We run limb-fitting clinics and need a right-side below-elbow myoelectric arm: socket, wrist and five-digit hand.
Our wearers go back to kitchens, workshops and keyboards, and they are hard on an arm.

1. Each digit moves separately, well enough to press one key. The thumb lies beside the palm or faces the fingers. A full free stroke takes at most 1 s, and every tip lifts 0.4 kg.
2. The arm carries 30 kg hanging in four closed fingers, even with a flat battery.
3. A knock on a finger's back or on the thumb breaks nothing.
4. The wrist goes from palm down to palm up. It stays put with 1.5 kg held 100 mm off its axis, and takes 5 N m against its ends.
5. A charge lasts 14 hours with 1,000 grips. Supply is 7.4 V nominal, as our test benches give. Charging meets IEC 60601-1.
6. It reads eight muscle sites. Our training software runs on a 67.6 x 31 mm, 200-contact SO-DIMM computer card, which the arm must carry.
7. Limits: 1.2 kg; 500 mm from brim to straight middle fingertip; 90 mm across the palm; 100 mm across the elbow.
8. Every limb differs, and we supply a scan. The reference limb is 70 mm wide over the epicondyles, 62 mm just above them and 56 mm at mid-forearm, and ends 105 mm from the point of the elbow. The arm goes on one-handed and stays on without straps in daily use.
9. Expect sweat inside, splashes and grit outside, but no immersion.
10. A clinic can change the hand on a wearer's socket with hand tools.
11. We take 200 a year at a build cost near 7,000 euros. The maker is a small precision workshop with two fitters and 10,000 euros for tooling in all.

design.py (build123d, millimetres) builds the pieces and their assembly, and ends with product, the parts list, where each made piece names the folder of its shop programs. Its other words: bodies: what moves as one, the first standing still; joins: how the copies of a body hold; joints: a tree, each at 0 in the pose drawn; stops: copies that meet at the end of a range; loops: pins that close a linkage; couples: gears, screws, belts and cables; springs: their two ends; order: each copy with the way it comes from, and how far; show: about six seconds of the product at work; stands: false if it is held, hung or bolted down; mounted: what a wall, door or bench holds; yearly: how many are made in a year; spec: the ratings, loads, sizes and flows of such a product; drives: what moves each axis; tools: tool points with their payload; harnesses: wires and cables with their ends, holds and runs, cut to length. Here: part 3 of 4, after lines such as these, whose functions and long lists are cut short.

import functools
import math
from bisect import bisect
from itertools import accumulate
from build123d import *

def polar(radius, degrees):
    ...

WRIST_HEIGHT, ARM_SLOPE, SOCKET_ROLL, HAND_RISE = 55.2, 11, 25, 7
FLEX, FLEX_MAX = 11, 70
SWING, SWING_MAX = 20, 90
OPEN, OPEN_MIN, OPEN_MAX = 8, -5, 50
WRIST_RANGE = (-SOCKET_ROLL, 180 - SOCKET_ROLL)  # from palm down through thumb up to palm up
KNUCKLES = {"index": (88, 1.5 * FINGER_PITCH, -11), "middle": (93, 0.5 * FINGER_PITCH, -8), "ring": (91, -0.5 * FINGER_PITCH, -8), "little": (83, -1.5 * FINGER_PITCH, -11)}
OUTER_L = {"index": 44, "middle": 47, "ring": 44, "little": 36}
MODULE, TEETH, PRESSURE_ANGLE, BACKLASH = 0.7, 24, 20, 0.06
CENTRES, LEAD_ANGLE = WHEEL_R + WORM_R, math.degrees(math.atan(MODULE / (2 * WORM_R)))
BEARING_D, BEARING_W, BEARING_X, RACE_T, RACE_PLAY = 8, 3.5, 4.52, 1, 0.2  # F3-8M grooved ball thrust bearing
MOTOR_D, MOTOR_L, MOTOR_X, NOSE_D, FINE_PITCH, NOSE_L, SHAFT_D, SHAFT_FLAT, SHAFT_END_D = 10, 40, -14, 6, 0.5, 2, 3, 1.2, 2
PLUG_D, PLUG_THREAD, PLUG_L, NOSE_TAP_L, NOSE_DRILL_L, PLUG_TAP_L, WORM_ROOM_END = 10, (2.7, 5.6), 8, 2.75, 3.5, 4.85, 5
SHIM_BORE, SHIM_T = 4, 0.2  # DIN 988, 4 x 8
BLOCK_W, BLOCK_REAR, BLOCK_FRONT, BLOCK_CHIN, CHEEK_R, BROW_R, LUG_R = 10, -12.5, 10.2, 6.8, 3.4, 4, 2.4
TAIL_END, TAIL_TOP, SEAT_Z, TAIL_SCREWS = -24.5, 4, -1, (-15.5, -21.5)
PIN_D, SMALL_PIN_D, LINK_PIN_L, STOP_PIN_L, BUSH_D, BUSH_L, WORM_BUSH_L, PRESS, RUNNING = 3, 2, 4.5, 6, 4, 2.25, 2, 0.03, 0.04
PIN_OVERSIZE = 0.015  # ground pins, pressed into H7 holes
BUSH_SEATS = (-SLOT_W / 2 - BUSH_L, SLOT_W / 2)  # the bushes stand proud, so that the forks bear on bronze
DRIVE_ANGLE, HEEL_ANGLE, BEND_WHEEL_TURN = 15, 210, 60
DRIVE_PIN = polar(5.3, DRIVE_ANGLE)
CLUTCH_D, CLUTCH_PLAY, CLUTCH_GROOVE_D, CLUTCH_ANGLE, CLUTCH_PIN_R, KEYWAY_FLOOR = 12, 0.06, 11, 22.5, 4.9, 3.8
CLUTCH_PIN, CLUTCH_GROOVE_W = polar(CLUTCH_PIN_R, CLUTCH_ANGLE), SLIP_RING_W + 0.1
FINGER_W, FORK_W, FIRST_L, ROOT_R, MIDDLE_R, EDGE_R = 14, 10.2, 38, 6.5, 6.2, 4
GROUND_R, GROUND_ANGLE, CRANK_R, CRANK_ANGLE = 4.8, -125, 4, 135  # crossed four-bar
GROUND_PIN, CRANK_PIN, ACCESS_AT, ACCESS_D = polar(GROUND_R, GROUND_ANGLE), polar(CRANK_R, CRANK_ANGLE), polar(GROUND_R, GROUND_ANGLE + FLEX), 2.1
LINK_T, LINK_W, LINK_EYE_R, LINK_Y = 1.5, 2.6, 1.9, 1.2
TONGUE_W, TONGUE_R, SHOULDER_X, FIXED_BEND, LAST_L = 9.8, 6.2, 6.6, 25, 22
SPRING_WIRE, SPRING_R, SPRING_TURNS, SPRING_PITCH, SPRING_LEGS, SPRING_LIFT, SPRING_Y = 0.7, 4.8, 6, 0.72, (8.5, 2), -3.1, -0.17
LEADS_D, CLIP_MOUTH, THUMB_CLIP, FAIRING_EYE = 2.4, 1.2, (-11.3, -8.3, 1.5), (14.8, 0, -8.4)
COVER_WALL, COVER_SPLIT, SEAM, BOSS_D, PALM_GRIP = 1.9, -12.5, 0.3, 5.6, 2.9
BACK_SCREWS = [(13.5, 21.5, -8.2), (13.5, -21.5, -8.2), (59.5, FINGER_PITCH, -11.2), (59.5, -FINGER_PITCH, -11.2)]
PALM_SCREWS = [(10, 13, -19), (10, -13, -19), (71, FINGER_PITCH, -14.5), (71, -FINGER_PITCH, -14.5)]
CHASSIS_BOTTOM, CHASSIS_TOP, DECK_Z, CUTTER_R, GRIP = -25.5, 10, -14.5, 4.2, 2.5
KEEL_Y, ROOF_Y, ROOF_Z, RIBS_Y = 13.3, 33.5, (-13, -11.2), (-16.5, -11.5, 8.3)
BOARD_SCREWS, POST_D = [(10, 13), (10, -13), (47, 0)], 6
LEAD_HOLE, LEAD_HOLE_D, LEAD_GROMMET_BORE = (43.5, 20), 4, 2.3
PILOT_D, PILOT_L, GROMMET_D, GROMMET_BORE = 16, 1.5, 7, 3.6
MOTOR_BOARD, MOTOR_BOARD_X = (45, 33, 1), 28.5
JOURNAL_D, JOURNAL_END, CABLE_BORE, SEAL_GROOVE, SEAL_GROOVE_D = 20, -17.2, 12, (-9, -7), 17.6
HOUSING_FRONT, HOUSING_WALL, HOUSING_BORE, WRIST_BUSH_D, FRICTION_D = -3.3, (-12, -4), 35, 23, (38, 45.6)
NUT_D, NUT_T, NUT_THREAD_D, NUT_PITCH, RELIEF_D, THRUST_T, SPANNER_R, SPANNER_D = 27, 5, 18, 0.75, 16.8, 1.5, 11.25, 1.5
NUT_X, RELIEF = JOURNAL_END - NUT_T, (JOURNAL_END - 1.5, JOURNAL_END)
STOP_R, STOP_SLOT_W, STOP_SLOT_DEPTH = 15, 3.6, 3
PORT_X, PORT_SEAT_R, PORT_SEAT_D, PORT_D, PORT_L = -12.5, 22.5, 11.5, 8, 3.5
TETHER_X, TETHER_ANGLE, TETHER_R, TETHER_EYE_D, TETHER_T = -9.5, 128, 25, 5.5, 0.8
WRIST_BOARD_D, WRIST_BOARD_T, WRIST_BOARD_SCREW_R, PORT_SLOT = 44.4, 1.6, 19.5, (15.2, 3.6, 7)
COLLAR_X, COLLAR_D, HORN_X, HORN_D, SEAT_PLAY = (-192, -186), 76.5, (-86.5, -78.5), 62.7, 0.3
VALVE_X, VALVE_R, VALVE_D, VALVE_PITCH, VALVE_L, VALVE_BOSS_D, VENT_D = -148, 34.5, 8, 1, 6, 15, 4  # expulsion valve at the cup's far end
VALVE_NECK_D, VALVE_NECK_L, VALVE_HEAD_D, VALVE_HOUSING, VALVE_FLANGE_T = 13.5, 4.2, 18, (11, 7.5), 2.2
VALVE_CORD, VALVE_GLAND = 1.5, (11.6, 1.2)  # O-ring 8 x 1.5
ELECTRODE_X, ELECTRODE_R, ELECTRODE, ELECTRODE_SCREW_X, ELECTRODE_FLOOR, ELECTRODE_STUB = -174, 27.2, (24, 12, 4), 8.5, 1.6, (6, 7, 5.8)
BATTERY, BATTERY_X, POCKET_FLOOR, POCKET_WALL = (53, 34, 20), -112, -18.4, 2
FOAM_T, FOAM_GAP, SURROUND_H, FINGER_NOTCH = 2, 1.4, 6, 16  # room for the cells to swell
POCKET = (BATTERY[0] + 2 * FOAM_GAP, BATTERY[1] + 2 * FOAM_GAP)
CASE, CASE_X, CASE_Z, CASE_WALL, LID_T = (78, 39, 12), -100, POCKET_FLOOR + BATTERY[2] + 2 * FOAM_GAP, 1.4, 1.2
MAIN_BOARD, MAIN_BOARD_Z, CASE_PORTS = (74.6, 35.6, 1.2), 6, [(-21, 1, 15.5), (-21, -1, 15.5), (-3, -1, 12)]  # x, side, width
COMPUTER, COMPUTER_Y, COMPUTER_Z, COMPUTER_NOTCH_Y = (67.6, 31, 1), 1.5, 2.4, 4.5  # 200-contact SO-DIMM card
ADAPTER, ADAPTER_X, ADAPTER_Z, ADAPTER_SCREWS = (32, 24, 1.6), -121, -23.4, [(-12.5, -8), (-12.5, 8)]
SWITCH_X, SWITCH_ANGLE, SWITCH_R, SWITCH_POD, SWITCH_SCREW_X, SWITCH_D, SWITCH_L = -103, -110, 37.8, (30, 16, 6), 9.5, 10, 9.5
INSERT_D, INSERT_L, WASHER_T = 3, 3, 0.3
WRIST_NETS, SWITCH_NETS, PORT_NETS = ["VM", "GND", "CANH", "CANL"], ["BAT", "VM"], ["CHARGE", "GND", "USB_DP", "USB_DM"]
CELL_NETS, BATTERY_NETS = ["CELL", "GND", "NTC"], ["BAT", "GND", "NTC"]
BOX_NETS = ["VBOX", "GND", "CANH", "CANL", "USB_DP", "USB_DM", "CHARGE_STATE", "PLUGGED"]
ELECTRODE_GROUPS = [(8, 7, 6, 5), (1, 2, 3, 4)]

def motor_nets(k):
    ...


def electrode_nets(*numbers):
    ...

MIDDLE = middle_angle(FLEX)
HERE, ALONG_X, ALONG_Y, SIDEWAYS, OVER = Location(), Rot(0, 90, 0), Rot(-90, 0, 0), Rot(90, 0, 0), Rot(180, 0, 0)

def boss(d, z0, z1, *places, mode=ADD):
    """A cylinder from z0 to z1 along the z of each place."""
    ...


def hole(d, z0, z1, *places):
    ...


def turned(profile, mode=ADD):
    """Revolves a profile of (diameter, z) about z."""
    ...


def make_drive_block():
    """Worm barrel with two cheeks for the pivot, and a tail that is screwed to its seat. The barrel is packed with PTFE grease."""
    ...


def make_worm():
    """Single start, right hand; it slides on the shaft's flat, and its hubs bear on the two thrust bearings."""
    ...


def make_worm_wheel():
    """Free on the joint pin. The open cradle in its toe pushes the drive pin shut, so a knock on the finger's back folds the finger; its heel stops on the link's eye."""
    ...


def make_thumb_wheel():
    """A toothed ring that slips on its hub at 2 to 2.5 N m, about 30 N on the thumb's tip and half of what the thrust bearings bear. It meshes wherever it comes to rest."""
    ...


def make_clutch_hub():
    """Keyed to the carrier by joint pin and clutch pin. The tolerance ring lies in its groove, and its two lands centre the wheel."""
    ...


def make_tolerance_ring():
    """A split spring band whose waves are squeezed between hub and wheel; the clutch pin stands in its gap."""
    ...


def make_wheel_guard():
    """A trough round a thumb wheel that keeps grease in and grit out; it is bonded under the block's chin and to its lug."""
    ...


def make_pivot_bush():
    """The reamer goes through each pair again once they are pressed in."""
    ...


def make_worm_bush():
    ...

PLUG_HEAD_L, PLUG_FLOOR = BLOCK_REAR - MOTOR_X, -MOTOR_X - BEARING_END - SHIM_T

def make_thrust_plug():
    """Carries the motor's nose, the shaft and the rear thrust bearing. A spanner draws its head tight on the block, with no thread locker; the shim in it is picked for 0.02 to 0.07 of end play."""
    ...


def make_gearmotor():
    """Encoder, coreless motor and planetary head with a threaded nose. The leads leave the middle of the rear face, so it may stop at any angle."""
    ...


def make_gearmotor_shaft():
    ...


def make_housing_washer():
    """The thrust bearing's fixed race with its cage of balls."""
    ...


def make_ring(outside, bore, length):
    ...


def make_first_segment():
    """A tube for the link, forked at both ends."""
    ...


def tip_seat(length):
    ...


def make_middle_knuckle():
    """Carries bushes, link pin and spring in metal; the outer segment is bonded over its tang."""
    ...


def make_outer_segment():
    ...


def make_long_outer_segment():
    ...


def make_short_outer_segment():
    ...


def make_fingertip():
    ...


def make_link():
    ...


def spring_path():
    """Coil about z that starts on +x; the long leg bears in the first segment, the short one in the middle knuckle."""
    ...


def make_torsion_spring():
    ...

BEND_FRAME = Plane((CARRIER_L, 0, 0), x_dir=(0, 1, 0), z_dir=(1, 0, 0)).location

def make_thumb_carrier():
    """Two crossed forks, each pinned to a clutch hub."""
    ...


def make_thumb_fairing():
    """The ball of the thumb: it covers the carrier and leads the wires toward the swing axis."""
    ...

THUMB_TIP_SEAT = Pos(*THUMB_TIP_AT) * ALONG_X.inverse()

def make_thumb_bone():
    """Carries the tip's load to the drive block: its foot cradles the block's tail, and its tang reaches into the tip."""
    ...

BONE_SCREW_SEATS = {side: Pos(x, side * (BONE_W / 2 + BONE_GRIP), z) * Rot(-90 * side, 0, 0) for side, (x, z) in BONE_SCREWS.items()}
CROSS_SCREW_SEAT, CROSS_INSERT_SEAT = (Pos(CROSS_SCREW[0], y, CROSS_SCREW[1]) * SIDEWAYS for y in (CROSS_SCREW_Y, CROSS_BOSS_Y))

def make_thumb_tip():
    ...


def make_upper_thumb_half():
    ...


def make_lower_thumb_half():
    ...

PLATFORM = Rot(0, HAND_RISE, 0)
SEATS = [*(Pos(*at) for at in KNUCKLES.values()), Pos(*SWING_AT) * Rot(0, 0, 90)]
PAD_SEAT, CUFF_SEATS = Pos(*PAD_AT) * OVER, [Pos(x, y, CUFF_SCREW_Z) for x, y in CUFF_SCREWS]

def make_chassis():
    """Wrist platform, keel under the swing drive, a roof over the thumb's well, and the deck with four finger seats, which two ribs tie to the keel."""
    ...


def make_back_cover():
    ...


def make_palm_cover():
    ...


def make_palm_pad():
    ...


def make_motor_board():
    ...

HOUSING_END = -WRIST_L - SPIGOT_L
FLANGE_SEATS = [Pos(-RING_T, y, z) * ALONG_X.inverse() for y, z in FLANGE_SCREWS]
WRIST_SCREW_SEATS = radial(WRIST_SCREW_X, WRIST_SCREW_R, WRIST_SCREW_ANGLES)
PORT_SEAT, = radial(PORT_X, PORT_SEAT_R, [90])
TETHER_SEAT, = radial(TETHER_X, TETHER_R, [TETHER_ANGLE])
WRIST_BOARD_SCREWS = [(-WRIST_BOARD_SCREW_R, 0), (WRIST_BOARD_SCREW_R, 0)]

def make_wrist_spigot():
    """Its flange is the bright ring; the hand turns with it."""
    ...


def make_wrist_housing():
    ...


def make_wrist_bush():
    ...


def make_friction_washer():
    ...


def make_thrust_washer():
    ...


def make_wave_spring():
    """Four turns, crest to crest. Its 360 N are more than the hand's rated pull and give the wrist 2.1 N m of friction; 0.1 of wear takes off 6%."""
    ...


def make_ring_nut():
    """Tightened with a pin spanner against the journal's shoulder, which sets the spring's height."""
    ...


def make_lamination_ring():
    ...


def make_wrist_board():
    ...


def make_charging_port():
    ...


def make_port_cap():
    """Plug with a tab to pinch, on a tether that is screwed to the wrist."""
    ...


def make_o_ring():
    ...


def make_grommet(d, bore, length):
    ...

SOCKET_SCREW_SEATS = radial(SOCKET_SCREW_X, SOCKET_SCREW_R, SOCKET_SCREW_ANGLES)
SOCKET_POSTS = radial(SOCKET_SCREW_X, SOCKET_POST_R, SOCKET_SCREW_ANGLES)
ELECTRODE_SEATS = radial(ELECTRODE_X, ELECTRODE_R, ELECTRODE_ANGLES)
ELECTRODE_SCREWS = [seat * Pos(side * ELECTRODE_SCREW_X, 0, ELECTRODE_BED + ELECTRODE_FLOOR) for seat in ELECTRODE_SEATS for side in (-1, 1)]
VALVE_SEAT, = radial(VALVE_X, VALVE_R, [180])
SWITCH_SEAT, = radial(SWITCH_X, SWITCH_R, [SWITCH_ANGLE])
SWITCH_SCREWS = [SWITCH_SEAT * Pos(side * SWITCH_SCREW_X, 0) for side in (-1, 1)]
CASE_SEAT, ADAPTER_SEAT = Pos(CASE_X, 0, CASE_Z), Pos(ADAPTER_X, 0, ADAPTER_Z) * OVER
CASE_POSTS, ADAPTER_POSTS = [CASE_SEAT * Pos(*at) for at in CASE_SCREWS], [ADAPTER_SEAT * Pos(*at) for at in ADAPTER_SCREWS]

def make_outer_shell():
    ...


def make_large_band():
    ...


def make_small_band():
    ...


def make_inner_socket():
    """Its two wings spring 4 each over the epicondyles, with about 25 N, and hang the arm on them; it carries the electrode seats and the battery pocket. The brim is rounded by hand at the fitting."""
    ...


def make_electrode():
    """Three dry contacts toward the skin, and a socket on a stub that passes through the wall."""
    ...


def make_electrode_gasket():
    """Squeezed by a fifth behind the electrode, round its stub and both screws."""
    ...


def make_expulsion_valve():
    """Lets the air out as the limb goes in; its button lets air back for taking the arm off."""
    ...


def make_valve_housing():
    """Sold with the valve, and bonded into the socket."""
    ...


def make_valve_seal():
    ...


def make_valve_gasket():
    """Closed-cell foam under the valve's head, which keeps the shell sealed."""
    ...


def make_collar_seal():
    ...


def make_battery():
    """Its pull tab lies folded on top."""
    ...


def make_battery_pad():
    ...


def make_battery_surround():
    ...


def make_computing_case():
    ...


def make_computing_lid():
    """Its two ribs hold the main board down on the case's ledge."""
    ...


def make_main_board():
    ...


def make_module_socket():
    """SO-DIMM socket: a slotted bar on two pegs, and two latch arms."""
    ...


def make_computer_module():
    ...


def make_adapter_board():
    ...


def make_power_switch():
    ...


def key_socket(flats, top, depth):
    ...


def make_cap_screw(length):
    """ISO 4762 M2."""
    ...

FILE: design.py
def make_countersunk_screw(d, length):
    """ISO 10642."""
    with BuildPart() as piece:
        turned([(0, -length), (0.8 * d, -length), (d, 0.1 * d - length), (d, -0.62 * d), (2.24 * d, 0), (0, 0)])
        key_socket({2: 1.3, 3: 2}[d], 0, 0.44 * d)
    return piece.part


def make_pin(d, length):
    """Oversize dowel pin."""
    with BuildPart() as piece:
        boss(d + PIN_OVERSIZE, 0, length)
        chamfer(piece.edges().filter_by(GeomType.CIRCLE), 0.1 * d)
    return piece.part


def make_insert(d, length):
    with BuildPart() as piece:
        boss(d + 1, -length, 0)
        hole(d, -length, 0)
    return piece.part


# ---------------------------------------------------------------- Places

FOREARM = Pos(0, 0, WRIST_HEIGHT) * Rot(0, ARM_SLOPE, 0)
SOCKET, HAND = FOREARM * Rot(-SOCKET_ROLL, 0, 0), FOREARM * PLATFORM.inverse()
FINGERS = list(KNUCKLES)
FIRSTS = [HAND * seat * Rot(0, FLEX, 0) for seat in SEATS[:4]]
OUTERS = [first * Pos(FIRST_L, 0, 0) * Rot(0, MIDDLE, 0) for first in FIRSTS]
CARRIER = HAND * SEATS[4] * Rot(0, SWING, 0)
THUMB = CARRIER * BEND_FRAME * Rot(0, OPEN, 0)
DRIVES, WHEEL_TURNS = [*(HAND * seat for seat in SEATS), THUMB], [*[FLEX] * 4, SWING, BEND_WHEEL_TURN - OPEN]
WHEELS = [drive * Rot(0, turn, 0) for drive, turn in zip(DRIVES, WHEEL_TURNS)]
CLUTCHES = [wheel * SIDEWAYS * Rot(0, 0, CLUTCH_ANGLE) for wheel in WHEELS[4:]]
WORM_AXES = [drive * Pos(0, 0, CENTRES) * ALONG_X for drive in DRIVES]
ROTORS = [axis * Rot(0, 0, -TEETH * turn) for axis, turn in zip(WORM_AXES, WHEEL_TURNS)]
BEARING_SEATS = [side * Pos(0, 0, BEARING_X) for side in (HERE, OVER)]
TIPS = [*(outer * tip_seat(OUTER_L[finger]) for finger, outer in zip(FINGERS, OUTERS)), THUMB * THUMB_TIP_SEAT]
LINK_SPAN = Vector(FIRST_L, 0) + Vector(*polar(CRANK_R, CRANK_ANGLE - MIDDLE)) - Vector(*ACCESS_AT)
LINK_PLACE = Pos(ACCESS_AT[0], LINK_Y + LINK_T, ACCESS_AT[1]) * SIDEWAYS * Rot(0, 0, math.degrees(math.atan2(LINK_SPAN.Y, LINK_SPAN.X)))
SPRING_PLACE = Pos(FIRST_L, SPRING_Y, 0) * SIDEWAYS * Rot(0, 0, 90 - SPRING_LIFT)
WRIST_BOARD = SOCKET * Pos(HOUSING_END, 0, 0) * ALONG_X.inverse()
MAIN_BOARD_TOP = SOCKET * CASE_SEAT * Pos(0, 0, MAIN_BOARD_Z + MAIN_BOARD[2])


def up(z):
    return Pos(0, 0, z)


def pinned(spot, y):
    return Pos(spot[0], y, spot[1]) * ALONG_Y


if __name__ == "__main__":
    block, worm, wheel, bush, gearmotor, shaft = make_drive_block(), make_worm(), make_worm_wheel(), make_pivot_bush(), make_gearmotor(), make_gearmotor_shaft()
    plug, worm_bush, thumb_wheel, knuckle, electrode, grommet = make_thrust_plug(), make_worm_bush(), make_thumb_wheel(), make_middle_knuckle(), make_electrode(), make_grommet(GROMMET_D, GROMMET_BORE, 3)

    housing_washer, shaft_washer = make_housing_washer(), make_ring(BEARING_D - RACE_PLAY, SHAFT_D, RACE_T)
    first_segment, outer, link, spring, fingertip = make_first_segment(), make_outer_segment(), make_link(), make_torsion_spring(), make_fingertip()
    shim, clutch_hub, tolerance_ring, guard = make_ring(BEARING_D - 0.1, SHIM_BORE, SHIM_T), make_clutch_hub(), make_tolerance_ring(), make_wheel_guard()
    joint_pin, clutch_pin, ground_pin, link_pin = make_pin(PIN_D, FINGER_W), make_pin(SMALL_PIN_D, FINGER_W), make_pin(SMALL_PIN_D, BLOCK_W), make_pin(SMALL_PIN_D, LINK_PIN_L)
    m2x5, m2x6, m2x16, gasket = make_cap_screw(5), make_cap_screw(6), make_cap_screw(16), make_electrode_gasket()
    sunk_m2x5, sunk_m2x16, sunk_m3x8, sunk_m3x10 = make_countersunk_screw(2, 5), make_countersunk_screw(2, 16), make_countersunk_screw(3, 8), make_countersunk_screw(3, 10)
    insert, large_insert, washer, battery_pad = make_insert(2, INSERT_L), make_insert(3, 5), make_ring(5, 2.2, WASHER_T), make_battery_pad()
    assembly = Compound(children=[
        SOCKET * make_inner_socket(),  # Inner socket-1
        SOCKET * make_outer_shell(),  # Outer shell-1
        SOCKET * make_large_band(),  # Large band-1
        SOCKET * make_small_band(),  # Small band-1
        SOCKET * ALONG_X * make_lamination_ring(),  # Lamination ring-1
        *[SOCKET * post * large_insert for post in SOCKET_POSTS],  # Socket insert
        *[SOCKET * seat * sunk_m3x10 for seat in SOCKET_SCREW_SEATS],  # Socket screw
        SOCKET * VALVE_SEAT * make_expulsion_valve(),  # Expulsion valve-1
        SOCKET * VALVE_SEAT * make_valve_housing(),  # Valve housing-1
        SOCKET * VALVE_SEAT * up(-VALVE_GLAND[1] / 2) * make_valve_seal(),  # Valve seal-1
        SOCKET * VALVE_SEAT * up(VALVE_NECK_L - FOAM_T) * make_valve_gasket(),  # Valve gasket-1
        *[SOCKET * seat * electrode for seat in ELECTRODE_SEATS],  # Electrode
        *[SOCKET * seat * sunk_m2x5 for seat in ELECTRODE_SCREWS],  # Electrode screw
        *[SOCKET * seat * up(ELECTRODE[2]) * gasket for seat in ELECTRODE_SEATS],  # Electrode gasket
        SOCKET * ALONG_X * up(sum(COLLAR_X) / 2) * make_collar_seal(),  # Collar seal-1
        SOCKET * Pos(BATTERY_X, 0, POCKET_FLOOR + FOAM_GAP) * make_battery(),  # Battery-1
        SOCKET * Pos(BATTERY_X, 0, POCKET_FLOOR) * make_battery_surround(),  # Battery surround-1
        *[SOCKET * Pos(BATTERY_X, 0, z) * battery_pad for z in (CASE_Z - FOAM_T, POCKET_FLOOR)],  # Battery pad
        *[SOCKET * post * insert for post in [*CASE_POSTS, *ADAPTER_POSTS, *SWITCH_SCREWS]],  # Insert
        SOCKET * CASE_SEAT * make_computing_case(),  # Computing case-1
        MAIN_BOARD_TOP * OVER * make_main_board(),  # Main board-1
        MAIN_BOARD_TOP * make_module_socket(),  # Module socket-1
        MAIN_BOARD_TOP * Pos(0, COMPUTER_Y, COMPUTER_Z) * make_computer_module(),  # Computer module-1
        SOCKET * CASE_SEAT * up(CASE[2]) * make_computing_lid(),  # Computing lid-1
        *[SOCKET * post * up(CASE[2] + LID_T) * m2x16 for post in CASE_POSTS],  # Case screw
        SOCKET * ADAPTER_SEAT * make_adapter_board(),  # Adapter board-1
        *[SOCKET * post * up(ADAPTER[2]) * m2x5 for post in ADAPTER_POSTS],  # Board screw
        SOCKET * SWITCH_SEAT * make_power_switch(),  # Power switch-1
        *[SOCKET * seat * up(1.5) * washer for seat in SWITCH_SCREWS],  # Switch washer
        *[SOCKET * seat * up(1.5 + WASHER_T) * m2x5 for seat in SWITCH_SCREWS],  # Switch screw
        SOCKET * ALONG_X * make_wrist_housing(),  # Wrist housing-1
        SOCKET * ALONG_X * up(HOUSING_WALL[0]) * make_wrist_bush(),  # Wrist bush-1
        SOCKET * ALONG_X * up(HOUSING_WALL[1]) * make_friction_washer(),  # Friction washer-1
        *[SOCKET * seat * sunk_m3x8 for seat in WRIST_SCREW_SEATS],  # Wrist screw
        SOCKET * PORT_SEAT * make_charging_port(),  # Charging port-1
        SOCKET * PORT_SEAT * make_port_cap(),  # Port cap-1
        SOCKET * TETHER_SEAT * up(2 * TETHER_T - 0.2) * m2x5,  # Tether screw-1
        WRIST_BOARD * make_wrist_board(),  # Wrist board-1
        WRIST_BOARD * up(WRIST_BOARD_T) * grommet,  # Grommet-1
        *[WRIST_BOARD * Pos(x, y, WRIST_BOARD_T) * m2x5 for x, y in WRIST_BOARD_SCREWS],  # Board screw
        FOREARM * ALONG_X * make_wrist_spigot(),  # Wrist spigot-1
        FOREARM * ALONG_X * Pos(-STOP_R, 0, -6.1) * make_pin(PIN_D, STOP_PIN_L),  # Stop pin-1
        FOREARM * ALONG_X * up(sum(SEAL_GROOVE) / 2) * make_o_ring(),  # O-ring-1
        FOREARM * ALONG_X * up(HOUSING_WALL[0] - THRUST_T) * make_thrust_washer(),  # Thrust washer-1
        FOREARM * ALONG_X * up(JOURNAL_END) * make_wave_spring(),  # Wave spring-1
        FOREARM * ALONG_X * up(NUT_X) * make_ring_nut(),  # Ring nut-1
        *[FOREARM * seat * sunk_m3x8 for seat in FLANGE_SEATS],  # Flange screw
        HAND * make_chassis(),  # Chassis-1
        FOREARM * Pos(PILOT_L + 0.3, 0, 0) * ALONG_X.inverse() * grommet,  # Grommet-2
        HAND * Pos(*LEAD_HOLE, ROOF_Z[1]) * make_grommet(LEAD_HOLE_D, LEAD_GROMMET_BORE, 2),  # Lead grommet-1
        HAND * Pos(MOTOR_BOARD_X, 0, CHASSIS_TOP) * make_motor_board(),  # Motor board-1
        *[HAND * Pos(x, y, CHASSIS_TOP + MOTOR_BOARD[2]) * m2x5 for x, y in BOARD_SCREWS],  # Board screw
        HAND * make_back_cover(),  # Back cover-1
        *[HAND * Pos(*at) * OVER * insert for at in BACK_SCREWS],  # Insert
        *[HAND * seat * sunk_m2x16 for seat in CUFF_SEATS],  # Cuff screw
        HAND * make_palm_cover(),  # Palm cover-1
        HAND * PAD_SEAT * make_palm_pad(),  # Palm pad-1
        *[HAND * Pos(*at) * OVER * up(GRIP) * m2x6 for at in BACK_SCREWS],  # Cover screw
        *[HAND * Pos(*at) * OVER * up(PALM_GRIP) * m2x6 for at in PALM_SCREWS],  # Cover screw
        *[drive * block for drive in DRIVES],  # Drive block
        *[drive * Pos(x, 0, SEAT_Z - GRIP) * OVER * m2x6 for drive in DRIVES for x in TAIL_SCREWS],  # Block screw
        *[drive * pinned((0, 0), y) * bush for drive in DRIVES for y in BUSH_SEATS],  # Pivot bush
        *[axis * seat * housing_washer for axis in WORM_AXES for seat in BEARING_SEATS],  # Bearing housing washer
        *[axis * seat * shaft_washer for axis in WORM_AXES for seat in BEARING_SEATS],  # Bearing shaft washer
        *[axis * up(MOTOR_X) * plug for axis in WORM_AXES],  # Thrust plug
        *[axis * up(MOTOR_X + PLUG_FLOOR) * shim for axis in WORM_AXES],  # Worm shim
        *[axis * up(BLOCK_FRONT - WORM_BUSH_L) * worm_bush for axis in WORM_AXES],  # Worm bush
        *[axis * up(MOTOR_X) * gearmotor for axis in WORM_AXES[:4] + WORM_AXES[5:]],  # Gearmotor
        *[rotor * up(MOTOR_X) * shaft for rotor in ROTORS[:4] + ROTORS[5:]],  # Gearmotor shaft
        WORM_AXES[4] * up(MOTOR_X) * gearmotor,  # Swing gearmotor-1
        ROTORS[4] * up(MOTOR_X) * shaft,  # Swing gearmotor shaft-1
        *[rotor * worm for rotor in ROTORS],  # Worm
        *[place * SIDEWAYS * wheel for place in WHEELS[:4]],  # Worm wheel
        *[place * SIDEWAYS * thumb_wheel for place in WHEELS[4:]],  # Thumb wheel
        *[place * clutch_hub for place in CLUTCHES],  # Clutch hub
        *[place * tolerance_ring for place in CLUTCHES],  # Tolerance ring
        *[drive * guard for drive in DRIVES[4:]],  # Wheel guard
        *[place * pinned((0, 0), -FINGER_W / 2) * joint_pin for place in WHEELS + OUTERS],  # Joint pin
        *[place * pinned(DRIVE_PIN, -FINGER_W / 2) * joint_pin for place in WHEELS[:4]],  # Drive pin
        *[place * pinned(CLUTCH_PIN, -FINGER_W / 2) * clutch_pin for place in WHEELS[4:]],  # Clutch pin
        *[place * first_segment for place in FIRSTS],  # First segment
        *[place * knuckle for place in OUTERS],  # Middle knuckle
        *[place * outer for place in OUTERS[::2]],  # Outer segment
        OUTERS[1] * make_long_outer_segment(),  # Long outer segment-1
        OUTERS[3] * make_short_outer_segment(),  # Short outer segment-1
        *[place * pinned((0, 0), y) * bush for place in OUTERS for y in BUSH_SEATS],  # Pivot bush
        *[place * LINK_PLACE * link for place in FIRSTS],  # Link
        *[drive * pinned(GROUND_PIN, -BLOCK_W / 2) * ground_pin for drive in DRIVES[:4]],  # Ground pin
        *[place * pinned(CRANK_PIN, TONGUE_W / 2 - LINK_PIN_L - 0.1) * link_pin for place in OUTERS],  # Link pin
        *[place * SPRING_PLACE * spring for place in FIRSTS],  # Torsion spring
        *[place * fingertip for place in TIPS[:4]],  # Fingertip
        TIPS[4] * make_thumb_tip(),  # Thumb tip-1
        CARRIER * make_thumb_carrier(),  # Thumb carrier-1
        CARRIER * make_thumb_fairing(),  # Thumb fairing-1
        THUMB * make_upper_thumb_half(),  # Upper thumb half-1
        THUMB * make_lower_thumb_half(),  # Lower thumb half-1
        THUMB * make_thumb_bone(),  # Thumb bone-1
        *[THUMB * seat * m2x6 for seat in BONE_SCREW_SEATS.values()],  # Cover screw
        THUMB * CROSS_SCREW_SEAT * m2x16,  # Cross screw-1
        THUMB * CROSS_INSERT_SEAT * insert,  # Insert-13
    ])


# ---------------------------------------------------------------- Product

def at(frame, x=0, y=0, z=0):
    return [round(v, 4) for v in (frame * Pos(x, y, z)).position]


def way(frame, x=0, y=0, z=0):
    return [round(v, 6) for v in (frame * Pos(x, y, z)).position - frame.position]


def copies(piece, *numbers):
    return [f"{piece}-{n}" for n in numbers]


def pair(piece, k, offset=0):
    return copies(piece, offset + 2 * k - 1, offset + 2 * k)


def put(names, frame, x=0, y=0, z=0):
    """A step of the order: the pieces come from (x, y, z) away, in that frame."""
    travel = math.hypot(x, y, z)
    return {"put": [names] if isinstance(names, str) else names, "from": way(frame, x / travel, y / travel, z / travel), "travel": travel}


def made(name, material, finish, **more):
    return {name: {"folder": name.lower().replace(" ", "_"), "material": material, "finish": finish, **more}}


def thread(male, d, pitch, start, end):
    return {"male": male, "d": d, "pitch": pitch, "from": start, "to": end}


def dowel(d, length):
    return {"bought": f"oversize dowel pin {d + PIN_OVERSIZE:g} x {length}, hardened and ground", "finish": "steel", "material": "stainless steel 420", "grams": round(0.0061 * d * d * length, 2)}


AXES = [*FINGERS, "thumb swing", "thumb bend"]
BLOCK_BODIES = [*["palm"] * 5, "thumb"]
WHEEL_BODIES, FORK_BODIES = ([*(f"{finger} {part}" for finger in FINGERS), "carrier", "carrier"] for part in ("wheel", "first"))
WHEEL_COPIES = [*copies("Worm wheel", 1, 2, 3, 4), *copies("Thumb wheel", 1, 2)]
KEY_PINS = [*copies("Drive pin", 1, 2, 3, 4), *copies("Clutch pin", 1, 2)]
FORKS = [*copies("First segment", 1, 2, 3, 4), "Thumb carrier-1", "Thumb carrier-1"]
OUTER_COPIES = ["Outer segment-1", "Long outer segment-1", "Outer segment-2", "Short outer segment-1"]
MOTORS = [[f"Gearmotor-{k}", f"Gearmotor shaft-{k}"] for k in range(1, 6)]
MOTORS.insert(4, ["Swing gearmotor-1", "Swing gearmotor shaft-1"])
# N m at the motor: rated, and at the bridges' limit of 0.75 A; the head passes 80% and the greased worm 40%
MOTOR_RATED, MOTOR_PEAK, EFFICIENCY, HEADS = 0.0022, 0.0034, 0.32, {"Gearmotor": 36, "Swing gearmotor": 30}
# Degrees a second of a digit that moves free, 13,200 rpm at most; under the rated torque the motor slows to 8000 rpm and a finger to 56
SPEEDS = {**dict.fromkeys(FINGERS, 88), "thumb swing": 110, "thumb bend": 70}
GEARMOTOR = "coreless DC gear motor 10 mm, 7.4 V, 6 ohm, 15200 rpm free, rated 0.49 A and 2.2 mN m, with {}:1 planetary head and 16-line magnetic encoder"
ALLOY, STRONG_ALLOY, SPRING_STEEL, BRONZE = "aluminium 6061-T6", "aluminium 7075-T6", "stainless spring steel 301", "phosphor bronze"
GREY, SILVER, COPPER = "#6e6762 paint", "#c4c2c0 paint", "#c98f68 anodised aluminium"

pieces = {
    **made("Inner socket", "PA12", "#e3c09c paint"), **made("Outer shell", "PA12", "#26242a gloss paint"),
    **made("Large band", "PA12", "#c98f68 paint"), **made("Small band", "PA12", "#c98f68 paint"), **made("Lamination ring", ALLOY, COPPER),
    **made("Battery pad", "foam", "black foam"), **made("Battery surround", "foam", "black foam"), **made("Electrode gasket", "silicone", "#b5aea8 rubber"),
    **made("Computing case", "PA12", "black plastic"), **made("Computing lid", "PA12", "black plastic"),
    **made("Main board", "FR4", "green"), **made("Adapter board", "FR4", "green"), **made("Wrist board", "FR4", "green"), **made("Motor board", "FR4", "green"),
    **made("Wrist housing", ALLOY, "#26242a anodised aluminium"),
    **made("Wrist spigot", STRONG_ALLOY, "#e0c8b4 anodised aluminium", threads=[thread(True, NUT_THREAD_D, NUT_PITCH, [0, 0, NUT_X], [0, 0, RELIEF[0]])]),
    **made("Ring nut", "brass C360", "brass", threads=[thread(False, NUT_THREAD_D, NUT_PITCH, [0, 0, 0], [0, 0, NUT_T])]),
    **made("Wrist bush", BRONZE, "bronze"), **made("Friction washer", "acetal (POM)", "black plastic"), **made("Thrust washer", SPRING_STEEL, "stainless steel"),
    **made("Chassis", STRONG_ALLOY, "aluminium"), **made("Back cover", "PA12", GREY), **made("Palm cover", "PA12", GREY), **made("Palm pad", "rubber NBR", "dark grey rubber"),
    **made("Drive block", ALLOY, "aluminium", threads=[thread(False, PLUG_D, FINE_PITCH, [BLOCK_REAR, 0, CENTRES], [BLOCK_REAR + PLUG_TAP_L, 0, CENTRES])]),
    **made("Thrust plug", BRONZE, "bronze", threads=[thread(True, PLUG_D, FINE_PITCH, *([0, 0, z] for z in PLUG_THREAD)), thread(False, NOSE_D, FINE_PITCH, [0, 0, 0], [0, 0, NOSE_TAP_L])]),
    **made("Worm", "stainless steel 420", "steel"), **made("Worm wheel", BRONZE, "bronze"), **made("Thumb wheel", BRONZE, "bronze"),
    **made("Clutch hub", "stainless steel 420", "steel"), **made("Wheel guard", "PA12", GREY), **made("Thumb bone", ALLOY, "aluminium"), **made("Valve gasket", "foam", "black foam"),
    **made("Pivot bush", BRONZE, "bronze"), **made("Worm bush", BRONZE, "bronze"),
    **made("First segment", ALLOY, "aluminium"), **made("Middle knuckle", ALLOY, "aluminium"),
    **made("Outer segment", "PA12", SILVER), **made("Long outer segment", "PA12", SILVER), **made("Short outer segment", "PA12", SILVER),
    **made("Link", SPRING_STEEL, "stainless steel"), **made("Torsion spring", SPRING_STEEL, "stainless steel", flexible=True),
    **made("Fingertip", "silicone", "#b5aea8 rubber"), **made("Thumb tip", "silicone", "#b5aea8 rubber"),
    **made("Thumb carrier", ALLOY, "aluminium"), **made("Thumb fairing", "PA12", GREY), **made("Upper thumb half", "PA12", GREY), **made("Lower thumb half", "PA12", GREY),
    **{name: {"bought": GEARMOTOR.format(head), "finish": "steel", "material": "steel", "grams": 18,
              "threads": [thread(True, NOSE_D, FINE_PITCH, [0, 0, 0], [0, 0, NOSE_L])]} for name, head in HEADS.items()},
    **{f"{name} shaft": {"bought": GEARMOTOR.format(head), "finish": "steel", "material": "steel", "grams": 1.4} for name, head in HEADS.items()},
    **{f"Bearing {race} washer": {"bought": "thrust ball bearing F3-8M, 3 x 8 x 3.5, 590 N static", "finish": "steel", "material": "bearing steel 100Cr6", "grams": grams}
       for race, grams in (("housing", 0.6), ("shaft", 0.3))},
    "Worm shim": {"bought": "shim ring DIN 988 4 x 8, picked from 0.1 to 0.3 thick", "finish": "steel", "material": SPRING_STEEL, "grams": 0.06},
    "Tolerance ring": {"bought": "torque-limiting tolerance ring 11 x 12 x 4, slips at 2 to 2.5 N m", "finish": "steel", "material": SPRING_STEEL, "grams": 0.2, "flexible": True},
    "Expulsion valve": {"bought": "one-way expulsion valve for prosthetic sockets, M8x1, with release button", "finish": "black plastic", "material": "acetal (POM)", "grams": 2,
                        "threads": [thread(True, VALVE_D, VALVE_PITCH, [0, 0, -VALVE_GLAND[1]], [0, 0, -VALVE_L])]},
    "Valve housing": {"bought": "bond-in housing M8x1 of the expulsion valve", "finish": "black plastic", "material": "ABS", "grams": 0.5,
                      "threads": [thread(False, VALVE_D, VALVE_PITCH, [0, 0, -VALVE_GLAND[1]], [0, 0, -VALVE_HOUSING[1]])]},
    "Electrode": {"bought": "potted active EMG electrode 3.3 V 2 mA, analogue output, JST SH 3, with two blind M2 brass inserts", "finish": "dark grey plastic", "material": "ABS", "grams": 4,
                  "threads": [thread(False, 2, 0.4, [x, 0, ELECTRODE[2]], [x, 0, 0.8]) for x in (-ELECTRODE_SCREW_X, ELECTRODE_SCREW_X)]},
    "Battery": {"bought": "lithium polymer pack 2 x 103450, 7.4 V 2000 mAh 8 A, with protection, balancer, thermistor and pull tab", "finish": "#3560a8 plastic", "material": "PVC", "grams": 82},
    "Module socket": {"bought": "SO-DIMM socket, 200 contacts", "finish": "black plastic", "material": "PBT-GF30", "grams": 4},
    "Computer module": {"bought": "SO-DIMM computer module 3.3 V 1.2 W with Bluetooth", "finish": "green plastic", "material": "FR4", "grams": 9},
    "Power switch": {"bought": "sealed latching push switch 12 V 6 A, flanged, with leads", "finish": "black plastic", "material": "PA6", "grams": 4},
    "Charging port": {"bought": "magnetic charging and data socket, 4 poles 2 A, M8x0.5, with leads", "finish": COPPER, "material": "brass", "grams": 2,
                      "threads": [thread(True, PORT_D, FINE_PITCH, [0, 0, 0], [0, 0, -PORT_L])]},
    "Port cap": {"bought": "rubber dust plug 6 mm with pull tab and tether", "finish": "black rubber", "material": "rubber", "grams": 0.3},
    "Grommet": {"bought": "rubber grommet 7 x 3.6", "finish": "black rubber", "material": "rubber", "grams": 0.2},
    "Lead grommet": {"bought": "rubber grommet 4 x 2.3", "finish": "black rubber", "material": "rubber", "grams": 0.05},
    "Valve seal": {"bought": "ORING 8x1.5", "material": "rubber EPDM"},
    "O-ring": {"bought": "ORING 17.5x1.5", "material": "rubber NBR"}, "Collar seal": {"bought": "ORING 72x2.5", "material": "rubber EPDM"},
    "Wave spring": {"bought": "crest-to-crest wave spring 20.6 x 27 x 0.6, 4 turns, free height 5.3, 360 N at 3.7", "finish": "steel", "material": SPRING_STEEL, "grams": 4.5, "flexible": True},
    "Joint pin": dowel(PIN_D, FINGER_W), "Drive pin": dowel(PIN_D, FINGER_W), "Clutch pin": dowel(SMALL_PIN_D, FINGER_W), "Ground pin": dowel(SMALL_PIN_D, BLOCK_W),
    "Link pin": dowel(SMALL_PIN_D, LINK_PIN_L), "Stop pin": dowel(PIN_D, STOP_PIN_L),
    "Block screw": {"bought": "ISO4762 M2x6"}, "Cover screw": {"bought": "ISO4762 M2x6"}, "Board screw": {"bought": "ISO4762 M2x5"},
    "Case screw": {"bought": "ISO4762 M2x16"}, "Cross screw": {"bought": "ISO4762 M2x16"}, "Switch screw": {"bought": "ISO4762 M2x5"}, "Switch washer": {"bought": "ISO7089 M2"},
    "Electrode screw": {"bought": "ISO10642 M2x5"}, "Cuff screw": {"bought": "ISO10642 M2x16", "finish": "blackened steel"},
    "Tether screw": {"bought": "ISO4762 M2x5", "finish": "copper"}, "Flange screw": {"bought": "ISO10642 M3x8"},
    "Wrist screw": {"bought": "ISO10642 M3x8", "finish": "blackened steel"}, "Socket screw": {"bought": "ISO10642 M3x10", "finish": "blackened steel"},
    "Insert": {"bought": "INSERT M2x3"}, "Socket insert": {"bought": "INSERT M3x5"},
}

bodies = {
    "socket": ["Inner socket-1"],
    "palm": ["Wrist spigot-1", "Stop pin-1", "O-ring-1", "Thrust washer-1", "Wave spring-1", "Ring nut-1", "Chassis-1", "Grommet-2", "Motor board-1", "Back cover-1", "Palm cover-1",
             "Palm pad-1", *copies("Flange screw", 1, 2, 3, 4), *copies("Board screw", 5, 6, 7), *copies("Insert", 9, 10, 11, 12), *copies("Cover screw", *range(1, 9)),
             *copies("Ground pin", 1, 2, 3, 4), *pair("Cuff screw", 1), "Lead grommet-1"],
    "carrier": ["Thumb carrier-1", "Thumb fairing-1"],
    "thumb": ["Thumb bone-1", "Upper thumb half-1", "Lower thumb half-1", "Thumb tip-1", *pair("Cover screw", 5), "Cross screw-1", "Insert-13"],
}
joints = [
    {"name": "wrist", "type": "hinge", "on": "socket", "moves": "palm", "at": at(FOREARM, -8), "axis": way(FOREARM, 1), "range": list(WRIST_RANGE),
     "holds_by": ["Friction washer-1", "Wrist spigot-1"]},
    {"name": "thumb swing", "type": "hinge", "on": "palm", "moves": "carrier", "at": at(CARRIER), "axis": way(CARRIER, y=1), "range": [-SWING, SWING_MAX - SWING]},
    {"name": "thumb bend", "type": "hinge", "on": "carrier", "moves": "thumb", "at": at(THUMB), "axis": way(THUMB, y=-1), "range": [OPEN - OPEN_MAX, OPEN - OPEN_MIN]},
]
joins = [
    *([name, "Outer shell-1", "glue"] for name in ("Large band-1", "Small band-1", "Lamination ring-1")),
    *([name, "Inner socket-1", "press"] for name in copies("Socket insert", 1, 2, 3, 4) + copies("Insert", *range(1, 7))),
    *([name, "Outer shell-1", "press"] for name in copies("Insert", 7, 8)), *([name, "Back cover-1", "press"] for name in copies("Insert", 9, 10, 11, 12)),
    ["Battery pad-1", "Computing case-1", "glue"], ["Battery pad-2", "Inner socket-1", "glue"], ["Battery surround-1", "Inner socket-1", "glue"], ["Valve housing-1", "Inner socket-1", "glue"],
    ["Module socket-1", "Main board-1", "solder"], ["Computer module-1", "Module socket-1", "snap"],
    ["Ring nut-1", "Wrist spigot-1", "glue"],  # thread locker
    ["Wrist bush-1", "Wrist housing-1", "press"], ["Stop pin-1", "Wrist spigot-1", "press"], ["Port cap-1", "Charging port-1", "press"],
    ["Grommet-1", "Wrist board-1", "press"], ["Grommet-2", "Chassis-1", "press"], ["Lead grommet-1", "Chassis-1", "press"], ["Insert-13", "Upper thumb half-1", "press"],
    ["Palm pad-1", "Palm cover-1", "glue"],
    ["Thumb fairing-1", "Thumb carrier-1", "glue"], ["Thumb tip-1", "Lower thumb half-1", "snap"],  # the tip catches on both halves
]
stops = [{"joint": "wrist", "at": end, "between": ["Stop pin-1", "Wrist housing-1"]} for end in WRIST_RANGE]
loops, couples, springs, drives, order = [], [], [], [], []

for k, (axis, drive, fork, gear, key, motor) in enumerate(zip(AXES, DRIVES, FORKS, WHEEL_COPIES, KEY_PINS, MOTORS), 1):
    ratio = HEADS[motor[0].split("-")[0]] * TEETH
    races = list(zip(pair("Bearing housing washer", k), pair("Bearing shaft washer", k)))
    bodies[BLOCK_BODIES[k - 1]] += [f"Drive block-{k}", motor[0], f"Thrust plug-{k}", f"Worm shim-{k}", f"Worm bush-{k}", *pair("Block screw", k), *pair("Pivot bush", k), *pair("Bearing housing washer", k)]
    bodies.setdefault(WHEEL_BODIES[k - 1], []).append(gear)
    bodies.setdefault(FORK_BODIES[k - 1], [fork]).extend([f"Joint pin-{k}", key])
    bodies[f"{axis} worm"] = [motor[1], f"Worm-{k}", *pair("Bearing shaft washer", k)]
    joints.append({"name": f"{axis} worm", "type": "hinge", "on": BLOCK_BODIES[k - 1], "moves": f"{axis} worm", "at": at(drive, z=CENTRES), "axis": way(drive, 1)})
    couples.append({"follows": f"{axis} worm", "drive": axis, "ratio": -TEETH, "between": [f"Worm-{k}", gear]})
    drives.append({"joint": axis, "by": motor, "rated": round(MOTOR_RATED * ratio * EFFICIENCY, 2), "peak": round(MOTOR_PEAK * ratio * EFFICIENCY, 2), "speed": SPEEDS[axis]})
    joins += [*([name, f"Drive block-{k}", "press"] for name in (*pair("Pivot bush", k), f"Worm bush-{k}")), [f"Joint pin-{k}", fork, "press"], [key, fork, "press"]]
    joins.append([motor[0], f"Thrust plug-{k}", "glue"])  # low-strength thread locker
    gearing = [put(gear, drive, z=-18)]
    if axis not in FINGERS:
        hub, band_spring, trough = (f"{name}-{k - len(FINGERS)}" for name in ("Clutch hub", "Tolerance ring", "Wheel guard"))
        bodies["carrier"] += [hub, band_spring]
        bodies[BLOCK_BODIES[k - 1]].append(trough)
        joins += [[band_spring, hub, "clamp"], [band_spring, gear, "press"], [trough, f"Drive block-{k}", "glue"]]
        order.append({"group": f"{axis} clutch", "steps": [{"put": [hub]}, put(band_spring, drive, y=10), put(gear, drive, y=10)]})
        gearing = [put(f"@{axis} clutch", drive, z=-18), put(trough, drive, 12, 0, -18)]
    order.append({"group": f"{axis} motor", "steps": [
        {"put": [f"Thrust plug-{k}"]}, put(motor, drive, -28), put(f"Worm shim-{k}", drive, 20), put(list(races[1]), drive, 20), put(f"Worm-{k}", drive, 18)]})
    order.append({"group": f"{axis} drive", "steps": [
        {"put": [f"Drive block-{k}"]}, put(f"Pivot bush-{2 * k - 1}", drive, y=-6), put(f"Pivot bush-{2 * k}", drive, y=6), put(f"Worm bush-{k}", drive, 6),
        put(list(races[0]), drive, -36), put(f"@{axis} motor", drive, -36), *gearing]})

for k, (finger, first, last, segment) in enumerate(zip(FINGERS, FIRSTS, OUTERS, OUTER_COPIES), 1):
    pivot, bushes, tongue = way(first, y=1), pair("Pivot bush", k, 12), f"Middle knuckle-{k}"
    bodies[f"{finger} first"] += [f"Joint pin-{k + 6}", f"Torsion spring-{k}"]
    bodies[f"{finger} outer"] = [tongue, segment, f"Fingertip-{k}", f"Link pin-{k}", *bushes]
    bodies[f"{finger} link"] = [f"Link-{k}"]
    joints += [
        {"name": finger, "type": "hinge", "on": "palm", "moves": f"{finger} wheel", "at": at(first), "axis": pivot, "range": [-FLEX, FLEX_MAX - FLEX], "after": {f"{finger} fold": 0}},
        {"name": f"{finger} fold", "type": "hinge", "on": f"{finger} wheel", "moves": f"{finger} first", "at": at(first), "axis": pivot, "range": [0, FLEX_MAX - FLEX], "after": {finger: 0},
         "holds_by": [f"Drive pin-{k}", f"Worm wheel-{k}"]},
        {"name": f"{finger} middle joint", "type": "hinge", "on": f"{finger} first", "moves": f"{finger} outer", "at": at(last), "axis": pivot},
        {"name": f"{finger} link", "type": "hinge", "on": f"{finger} outer", "moves": f"{finger} link", "at": at(last, CRANK_PIN[0], LINK_Y, CRANK_PIN[1]), "axis": pivot}]
    loops.append({"between": [f"{finger} link", "palm"], "at": at(first, ACCESS_AT[0], LINK_Y, ACCESS_AT[1]), "axis": pivot})
    stops.append({"joint": f"{finger} fold", "at": 0, "between": [f"Drive pin-{k}", f"Worm wheel-{k}"]})
    springs.append({"copy": f"Torsion spring-{k}", "from": [f"{finger} first", at(first * SPRING_PLACE, *spring_path() @ 0)], "to": [f"{finger} outer", at(first * SPRING_PLACE, *spring_path() @ 1)]})
    joins += [*([name, tongue, "press"] for name in (*bushes, f"Link pin-{k}")), [segment, tongue, "glue"], [f"Fingertip-{k}", segment, "snap"],
              [f"Joint pin-{k + 6}", f"First segment-{k}", "press"], [f"Ground pin-{k}", f"Drive block-{k}", "press"]]
    order += [
        {"group": f"{finger} end", "steps": [{"put": [tongue]}, put(bushes[0], last, y=-10), put(bushes[1], last, y=8), put(f"Link-{k}", first, -12),
                                             put(f"Link pin-{k}", last, y=12), put(f"Torsion spring-{k}", last, y=-8), put(segment, last, 12), put(f"Fingertip-{k}", TIPS[k - 1], z=12)]},
        {"group": f"{finger} finger", "steps": [
            {"put": [f"@{finger} drive"]}, put(f"First segment-{k}", first, 20), put([f"Joint pin-{k}", f"Drive pin-{k}"], first, y=16),
            {"put": [f"@{finger} end"], "path": [way(first, 2.5, 0, -0.55), way(first, 9.5, 0, 2.5), way(first, 42, 0, 3)]},
            put([f"Joint pin-{k + 6}", f"Ground pin-{k}"], first, y=16)]}]

order += [
    {"group": "upper thumb half", "steps": [{"put": ["Upper thumb half-1"]}, put("Insert-13", THUMB, y=-10)]},
    {"group": "thumb core", "steps": [{"put": ["@thumb bend drive"]}, put("Thumb bone-1", THUMB, z=-15), put(pair("Block screw", 6), THUMB, z=-15)]},
    {"group": "thumb", "steps": [
        {"put": ["Thumb carrier-1"]}, put("@thumb core", CARRIER, 25), put(["Joint pin-6", "Clutch pin-2"], THUMB, y=20), put("Lower thumb half-1", THUMB, y=-25),
        put("Cover screw-9", THUMB, y=-15), put("Thumb fairing-1", CARRIER, -25), put("@upper thumb half", THUMB, y=25), put("Cover screw-10", THUMB, y=15), put("Cross screw-1", THUMB, y=-25),
        put("Thumb tip-1", TIPS[4], z=12), put("@thumb swing drive", CARRIER, -25), put(["Joint pin-5", "Clutch pin-1"], CARRIER, y=20)]},
    {"group": "wrist housing", "steps": [{"put": ["Wrist housing-1"]}, put("Wrist bush-1", SOCKET, 12), put("Friction washer-1", SOCKET, 6)]},
    {"group": "back cover", "steps": [{"put": ["Back cover-1"]}, put(copies("Insert", 9, 10, 11, 12), HAND, z=-10)]},

    {"group": "hand", "steps": [
        {"put": ["Chassis-1"]}, put("Grommet-2", FOREARM, -10), put("Lead grommet-1", HAND, z=10),
        put("Wrist spigot-1", FOREARM, -10), put([*copies("Flange screw", 1, 2, 3, 4), "Stop pin-1"], FOREARM, -28),
        put("O-ring-1", FOREARM, -15), put("@wrist housing", FOREARM, -20), put("Thrust washer-1", FOREARM, -25), put("Wave spring-1", FOREARM, -25), put("Ring nut-1", FOREARM, -25),
        put("Charging port-1", SOCKET * PORT_SEAT, z=10), put("Port cap-1", SOCKET * PORT_SEAT, z=6), put("Tether screw-1", SOCKET * TETHER_SEAT, z=8), put("Wrist board-1", SOCKET, -10),
        put(["Grommet-1", *copies("Board screw", 3, 4)], SOCKET, -20), put("@thumb", HAND, y=70), put(pair("Block screw", 5), HAND, z=-20),
        *(step for k, finger in enumerate(FINGERS, 1) for step in (put(f"@{finger} finger", HAND, 60), put(pair("Block screw", k), HAND, z=-10))),
        put("Motor board-1", HAND, z=25), put(copies("Board screw", 5, 6, 7), HAND, z=25),
        put("@back cover", FOREARM, z=45), put(copies("Cover screw", 1, 2, 3, 4), HAND, z=-12), put(pair("Cuff screw", 1), HAND, z=22),
        {"put": ["Palm cover-1"], "path": [way(HAND, z=-17), way(HAND, 0, -10, -35)]}, put(copies("Cover screw", 5, 6, 7, 8), HAND, z=-25), put("Palm pad-1", HAND * PAD_SEAT, z=10)]},
    {"group": "computer", "steps": [{"put": ["Main board-1"]}, put("Module socket-1", SOCKET, z=8), put("Computer module-1", SOCKET, y=40)]},
    {"group": "computing box", "steps": [{"put": ["Computing case-1"]}, put("Battery pad-1", SOCKET, z=-5), put("@computer", SOCKET, z=15), put("Computing lid-1", SOCKET, z=10)]},
    {"group": "shell", "steps": [{"put": ["Outer shell-1"]}, put("Large band-1", SOCKET, 75), put("Small band-1", SOCKET, 65), put("Lamination ring-1", SOCKET, 20),
                                 *(put(names, SOCKET * SWITCH_SEAT, z=12) for names in (pair("Insert", 4), "Power switch-1", pair("Switch washer", 1), pair("Switch screw", 1)))]},
    *({"group": f"electrode {k}", "steps": [{"put": [f"Electrode-{k}"]}, put(f"Electrode gasket-{k}", SOCKET * seat, z=8)]} for k, seat in enumerate(ELECTRODE_SEATS, 1)),
    {"group": "valve", "steps": [{"put": ["Expulsion valve-1"]}, *(put(name, SOCKET * VALVE_SEAT, z=-15) for name in ("Valve gasket-1", "Valve seal-1"))]},
    {"put": ["Inner socket-1"]}, put("Collar seal-1", SOCKET, 120), put("Valve housing-1", SOCKET * VALVE_SEAT, z=12),
    *(put(f"Socket insert-{k}", SOCKET * post, z=10) for k, post in enumerate(SOCKET_POSTS, 1)),
    put(copies("Insert", 1, 2, 3, 4), SOCKET, z=10), put(copies("Insert", 5, 6), SOCKET, z=-10),
    *({"put": [f"@electrode {k}"], "path": [way(SOCKET * seat, z=-ELECTRODE_R), way(SOCKET, -50, 0, 15), way(SOCKET, -8, 0, 60)]} for k, seat in enumerate(ELECTRODE_SEATS, 1)),
    *(put(pair("Electrode screw", k), SOCKET * seat, z=10) for k, seat in enumerate(ELECTRODE_SEATS, 1)),
    put("Adapter board-1", SOCKET, z=-20), put(copies("Board screw", 1, 2), SOCKET, z=-20), put(["Battery pad-2", "Battery surround-1"], SOCKET, z=30), put("Battery-1", SOCKET, z=30),
    put("@computing box", SOCKET, z=30), put(copies("Case screw", 1, 2, 3, 4), SOCKET, z=25), put("@shell", SOCKET, 200),
    *(put(f"Socket screw-{k}", SOCKET * seat, z=12) for k, seat in enumerate(SOCKET_SCREW_SEATS, 1)),
    put("@valve", SOCKET * VALVE_SEAT, z=15), put("@hand", SOCKET, 45), *(put(f"Wrist screw-{k}", SOCKET * seat, z=12) for k, seat in enumerate(WRIST_SCREW_SEATS, 1)),
]


# Supply rails
#   CELL, BAT  7.4 V, 4.7 A peak: battery, 5 A fuse on the adapter board, wrist board, power switch.
#   CHARGE     9.5 V, 0.6 A, through a 1 A fuse to the wrist board's charger: precharge, 8.4 V, timer, and only from 0 to 45 C by the pack's thermistor.
#              Mains unit and data lead are the medical kind (IEC 60601-1, two means of patient protection)
#              While they are plugged in, PLUGGED cuts VEMG and shuts the CAN transceiver down, without the processor.
#   VM         BAT behind the switch, which so cuts all drives; 2.9 A running and 4.5 A peak, through the wrist cable to the motor board.
#   VBOX       VM behind a 1 A fuse, through the box cable to the main board: 25 mA in wear, 0.2 A while the module runs.
#   +3V3       main board: converter for the processor, VEMG (electrodes) and VMODULE, which is on only for training and for reading the log;
#              motor board: 60 mA regulator for processor and encoders.
# 2000 mAh last 15 hours at 85 mA with 1000 grips (0.7 Ah); the main board's buzzer tells when the pack is low.
# Each motor and its encoder reach the motor board by their own six leads: index J1 and middle J2 (bridge U2), ring J3 and little J4 (U3),
# thumb swing J5 and thumb bend J6 (U4). Each electrode has its own three wires and converter input: 1 to 4 on the main board's J2, 5 to 8 on its J1.
# The worms lock, so there are no brakes.

def wires(nets, a, b, kinds, amps):
    return [[net, f"{a}.{pin}", f"{b}.{pin}", kind, amps if pin < 3 else 0.01] for pin, (net, kind) in enumerate(zip(nets, kinds), 1)]


def fine(gauge, colours):
    return [f"AWG{gauge} silicone {colour}" for colour in colours.split()]


def leads(copy, frame, spot, out, row, pitch):
    return {"on": copy, "by": "lead", "at": at(frame, *spot), "out": way(frame, *out), "row": way(frame, *row), "pitch": pitch}


def held(copy, frame, spot, along, how="by"):
    return {how: copy, "at": at(frame, *spot), "along": way(frame, *along)}


def run(frame, *steps):
    """Ends, holds and free lengths as they are; points in that frame."""
    return [at(frame, *step) if isinstance(step, tuple) else step for step in steps]


def taped(copy, frame, spot, along):
    return {"by": "tape", **held(copy, frame, spot, along, "on")}


MOTOR_ENDS = [leads(motor, drive, (MOTOR_X - MOTOR_L, 0, CENTRES), (-1, 0, 0), (0, 1, 0), 0.8) for (motor, _), drive in zip(MOTORS, DRIVES)]
MOTOR_RUNS = [
    run(HAND, "motor", 27, (24, 27, 4), "board"), run(HAND, "motor", 30, (30, 13, 3), (30, 21, 6), "board"),
    run(HAND, "motor", 29, (29, -13, 3), (30, -21, 6), "board"), run(HAND, "motor", 23, (22, -26, 6), "board"),
    run(HAND, "motor", 45, (38, -33, -8), (43, -25, -7), (42, -20, 3), "board"),
    [*run(THUMB, "motor", 60, (-56.5, -2, 11), (-52, -5, 6.5), (-45, -5, 6.5), (-35, -6, 8), (-27, -8, 5), (-20, -8.3, 1), "thumb", 29, "fairing", 38),
     *run(HAND, (42, 23, -26), "roof", 33, (44, 24, 2), "board")]]
THUMB_HOLDS = {"thumb": held("Lower thumb half-1", THUMB, THUMB_CLIP, (1, 0, 0)), "fairing": held("Thumb fairing-1", CARRIER, FAIRING_EYE, (-1, 0, 0)),
               "roof": held("Lead grommet-1", HAND, (*LEAD_HOLE, ROOF_Z[1] - 0.5), (0, 0, 1))}
POWER_WIRES, SIGNAL_COLOURS = fine(22, "red black"), "red black yellow green white blue grey violet"

harnesses = [
    *({"name": f"{axis.capitalize()} leads", "after": "Thumb fairing-1" if k == 6 else "Board screw-7",
       "ends": {"motor": end, "board": {"board": "Motor board-1", "ref": f"J{k}", "after": "Board screw-7", "keyed": "by length and a numbered flag", "fitted_in_place": k == 6}},
       "holds": THUMB_HOLDS if k == 6 else {}, "runs": [path], "wires": wires(motor_nets(k), "motor", "board", fine(32, SIGNAL_COLOURS), 0.49)}
      for k, (axis, end, path) in enumerate(zip(AXES, MOTOR_ENDS, MOTOR_RUNS), 1)),
    {"name": "Wrist cable", "after": "Block screw-8",
     "ends": {"wrist": {"board": "Wrist board-1", "ref": "J1"}, "hand": {"board": "Motor board-1", "ref": "J7", "fitted_in_place": True}},
     "holds": {"rear": held("Grommet-1", WRIST_BOARD, (0, 0, 0.6), (0, 0, -1)), "front": held("Grommet-2", FOREARM, (2.8, 0, 0), (1, 0, 0))},
     "runs": [run(SOCKET, "wrist", 36, (-55, 0, 4), "rear", 44, "front", 54) + run(HAND, (9, 3, -6), (9, 3, -18), (15, -2, -21), "hand")],
     "wires": wires(WRIST_NETS, "wrist", "hand", POWER_WIRES + fine(26, "yellow green"), 2.9)},
    {"name": "Port leads", "after": "Charging port-1",
     "ends": {"port": leads("Charging port-1", SOCKET * PORT_SEAT, (-2, 0, -PORT_L), (0, 0, -1), (0, 1, 0), 1), "wrist": {"board": "Wrist board-1", "ref": "J5", "after": "Board screw-4"}},
     "holds": {"glue": {"by": "glue", **held("Wrist housing-1", SOCKET, (-21.5, 1.1 - HOUSING_BORE / 2, 0), (-1, 0, 0), "on")}},
     "runs": [run(SOCKET, "port", 9, "glue", 34, (-37, -PORT_SLOT[0], 0), (-45, -11, 0), "wrist")],
     "wires": wires(PORT_NETS, "port", "wrist", fine(30, SIGNAL_COLOURS), 0.6)},
    {"name": "Battery leads", "after": "Battery-1",
     "ends": {"pack": leads("Battery-1", SOCKET, (BATTERY_X + BATTERY[0] / 2, 0, -4), (1, 0, 0), (0, 1, 0), 2),
              "adapter": {"board": "Adapter board-1", "ref": "J1", "keyed": "natural housing, whose key differs from the black ones"}},
     "runs": [{"via": run(SOCKET, "pack", 49, (-76, -2, -16), (-87, -3.5, -26), "adapter"), "cover": "shrink"}],
     "wires": wires(CELL_NETS, "pack", "adapter", POWER_WIRES + fine(26, "white"), 3.1)},
    {"name": "Extension lead", "after": "Case screw-4",
     "ends": {"adapter": {"board": "Adapter board-1", "ref": "J2", "out": way(SOCKET, z=-1)}, "wrist": {"board": "Wrist board-1", "ref": "BT1"}},
     "holds": {"tape": taped("Inner socket-1", SOCKET, (-92, 9, -22.3), (1, 0, 0))},
     "runs": [run(SOCKET, "adapter", 37, (-112, 8, -30), "tape", 90, (-78, 9, -21), (-71, 11, -8), (-66, -8, -6), (-62, -8, -18), "wrist")],
     "wires": wires(BATTERY_NETS, "adapter", "wrist", POWER_WIRES + fine(26, "white"), 3.1)},
    {"name": "Box cable", "after": "Case screw-4",
     "ends": {"box": {"board": "Main board-1", "ref": "J3"}, "wrist": {"board": "Wrist board-1", "ref": "J4"}},
     "runs": [{"via": run(SOCKET, "box", 115, (-108, -27, -5), (-92, -25, -13), (-78, -25, -10), (-68, -24, 6), (-58, -18, -10), "wrist"), "cover": "twisted"}],
     "wires": wires(BOX_NETS, "box", "wrist", fine(30, SIGNAL_COLOURS), 0.2)},
    {"name": "Switch cable", "after": "Switch screw-2",
     "ends": {"switch": leads("Power switch-1", SOCKET * SWITCH_SEAT, (0, 0, -SWITCH_L), (0, 0, -1), (0, 1, 0), 2), "wrist": {"board": "Wrist board-1", "ref": "J3"}},
     "holds": {"tape": taped("Outer shell-1", SOCKET * Rot(SWITCH_ANGLE, 0, 0), (-74, 0, 29.4), (1, 0, 0))},
     "runs": [run(SOCKET, "switch", 35, (-96, 22.5, -9), "tape", 75, (-62, 22, 4), (-58, 14, -15), "wrist")],
     "wires": wires(SWITCH_NETS, "switch", "wrist", POWER_WIRES, 3.1)},
]
for k, (numbers, side) in enumerate(zip(ELECTRODE_GROUPS, (1, -1)), 1):
    seats = {n: SOCKET * ELECTRODE_SEATS[n - 1] for n in numbers}
    harnesses.append({
        "name": f"Electrode cable {k}", "after": "Case screw-4",
        "ends": {"box": {"board": "Main board-1", "ref": f"J{k}", "keyed": "one on each side of the box"},
                 **{f"e{n}": {"on": f"Electrode-{n}", "by": "JST SH 3", "at": at(seat, ELECTRODE_STUB[0] / 2, 0, ELECTRODE[2] + ELECTRODE_STUB[2] - 1.85),
                              "out": way(seat, 1), "row": way(seat, y=1), "keyed": "by length and a numbered flag"} for n, seat in seats.items()}},
        "holds": {"tape": taped("Inner socket-1", SOCKET, (-137, side * (POCKET[1] / 2 + POCKET_WALL + 1.7), -7), (1, 0, 0))},
        "runs": [run(SOCKET, "box", 35, (-121, 29 * side, 1), "tape"), *([f"e{n}", length, at(seats[n], 22, 0, 3.5), "tape"] for n, length in zip(numbers, (70, 50, 36, 60)))],
        "wires": [[net, f"box.{3 * place + pin}", f"e{n}.{pin}", kind, 0.01] for place, n in enumerate(numbers)
                  for pin, (net, kind) in enumerate(zip(electrode_nets(n), fine(32, SIGNAL_COLOURS)), 1)]})
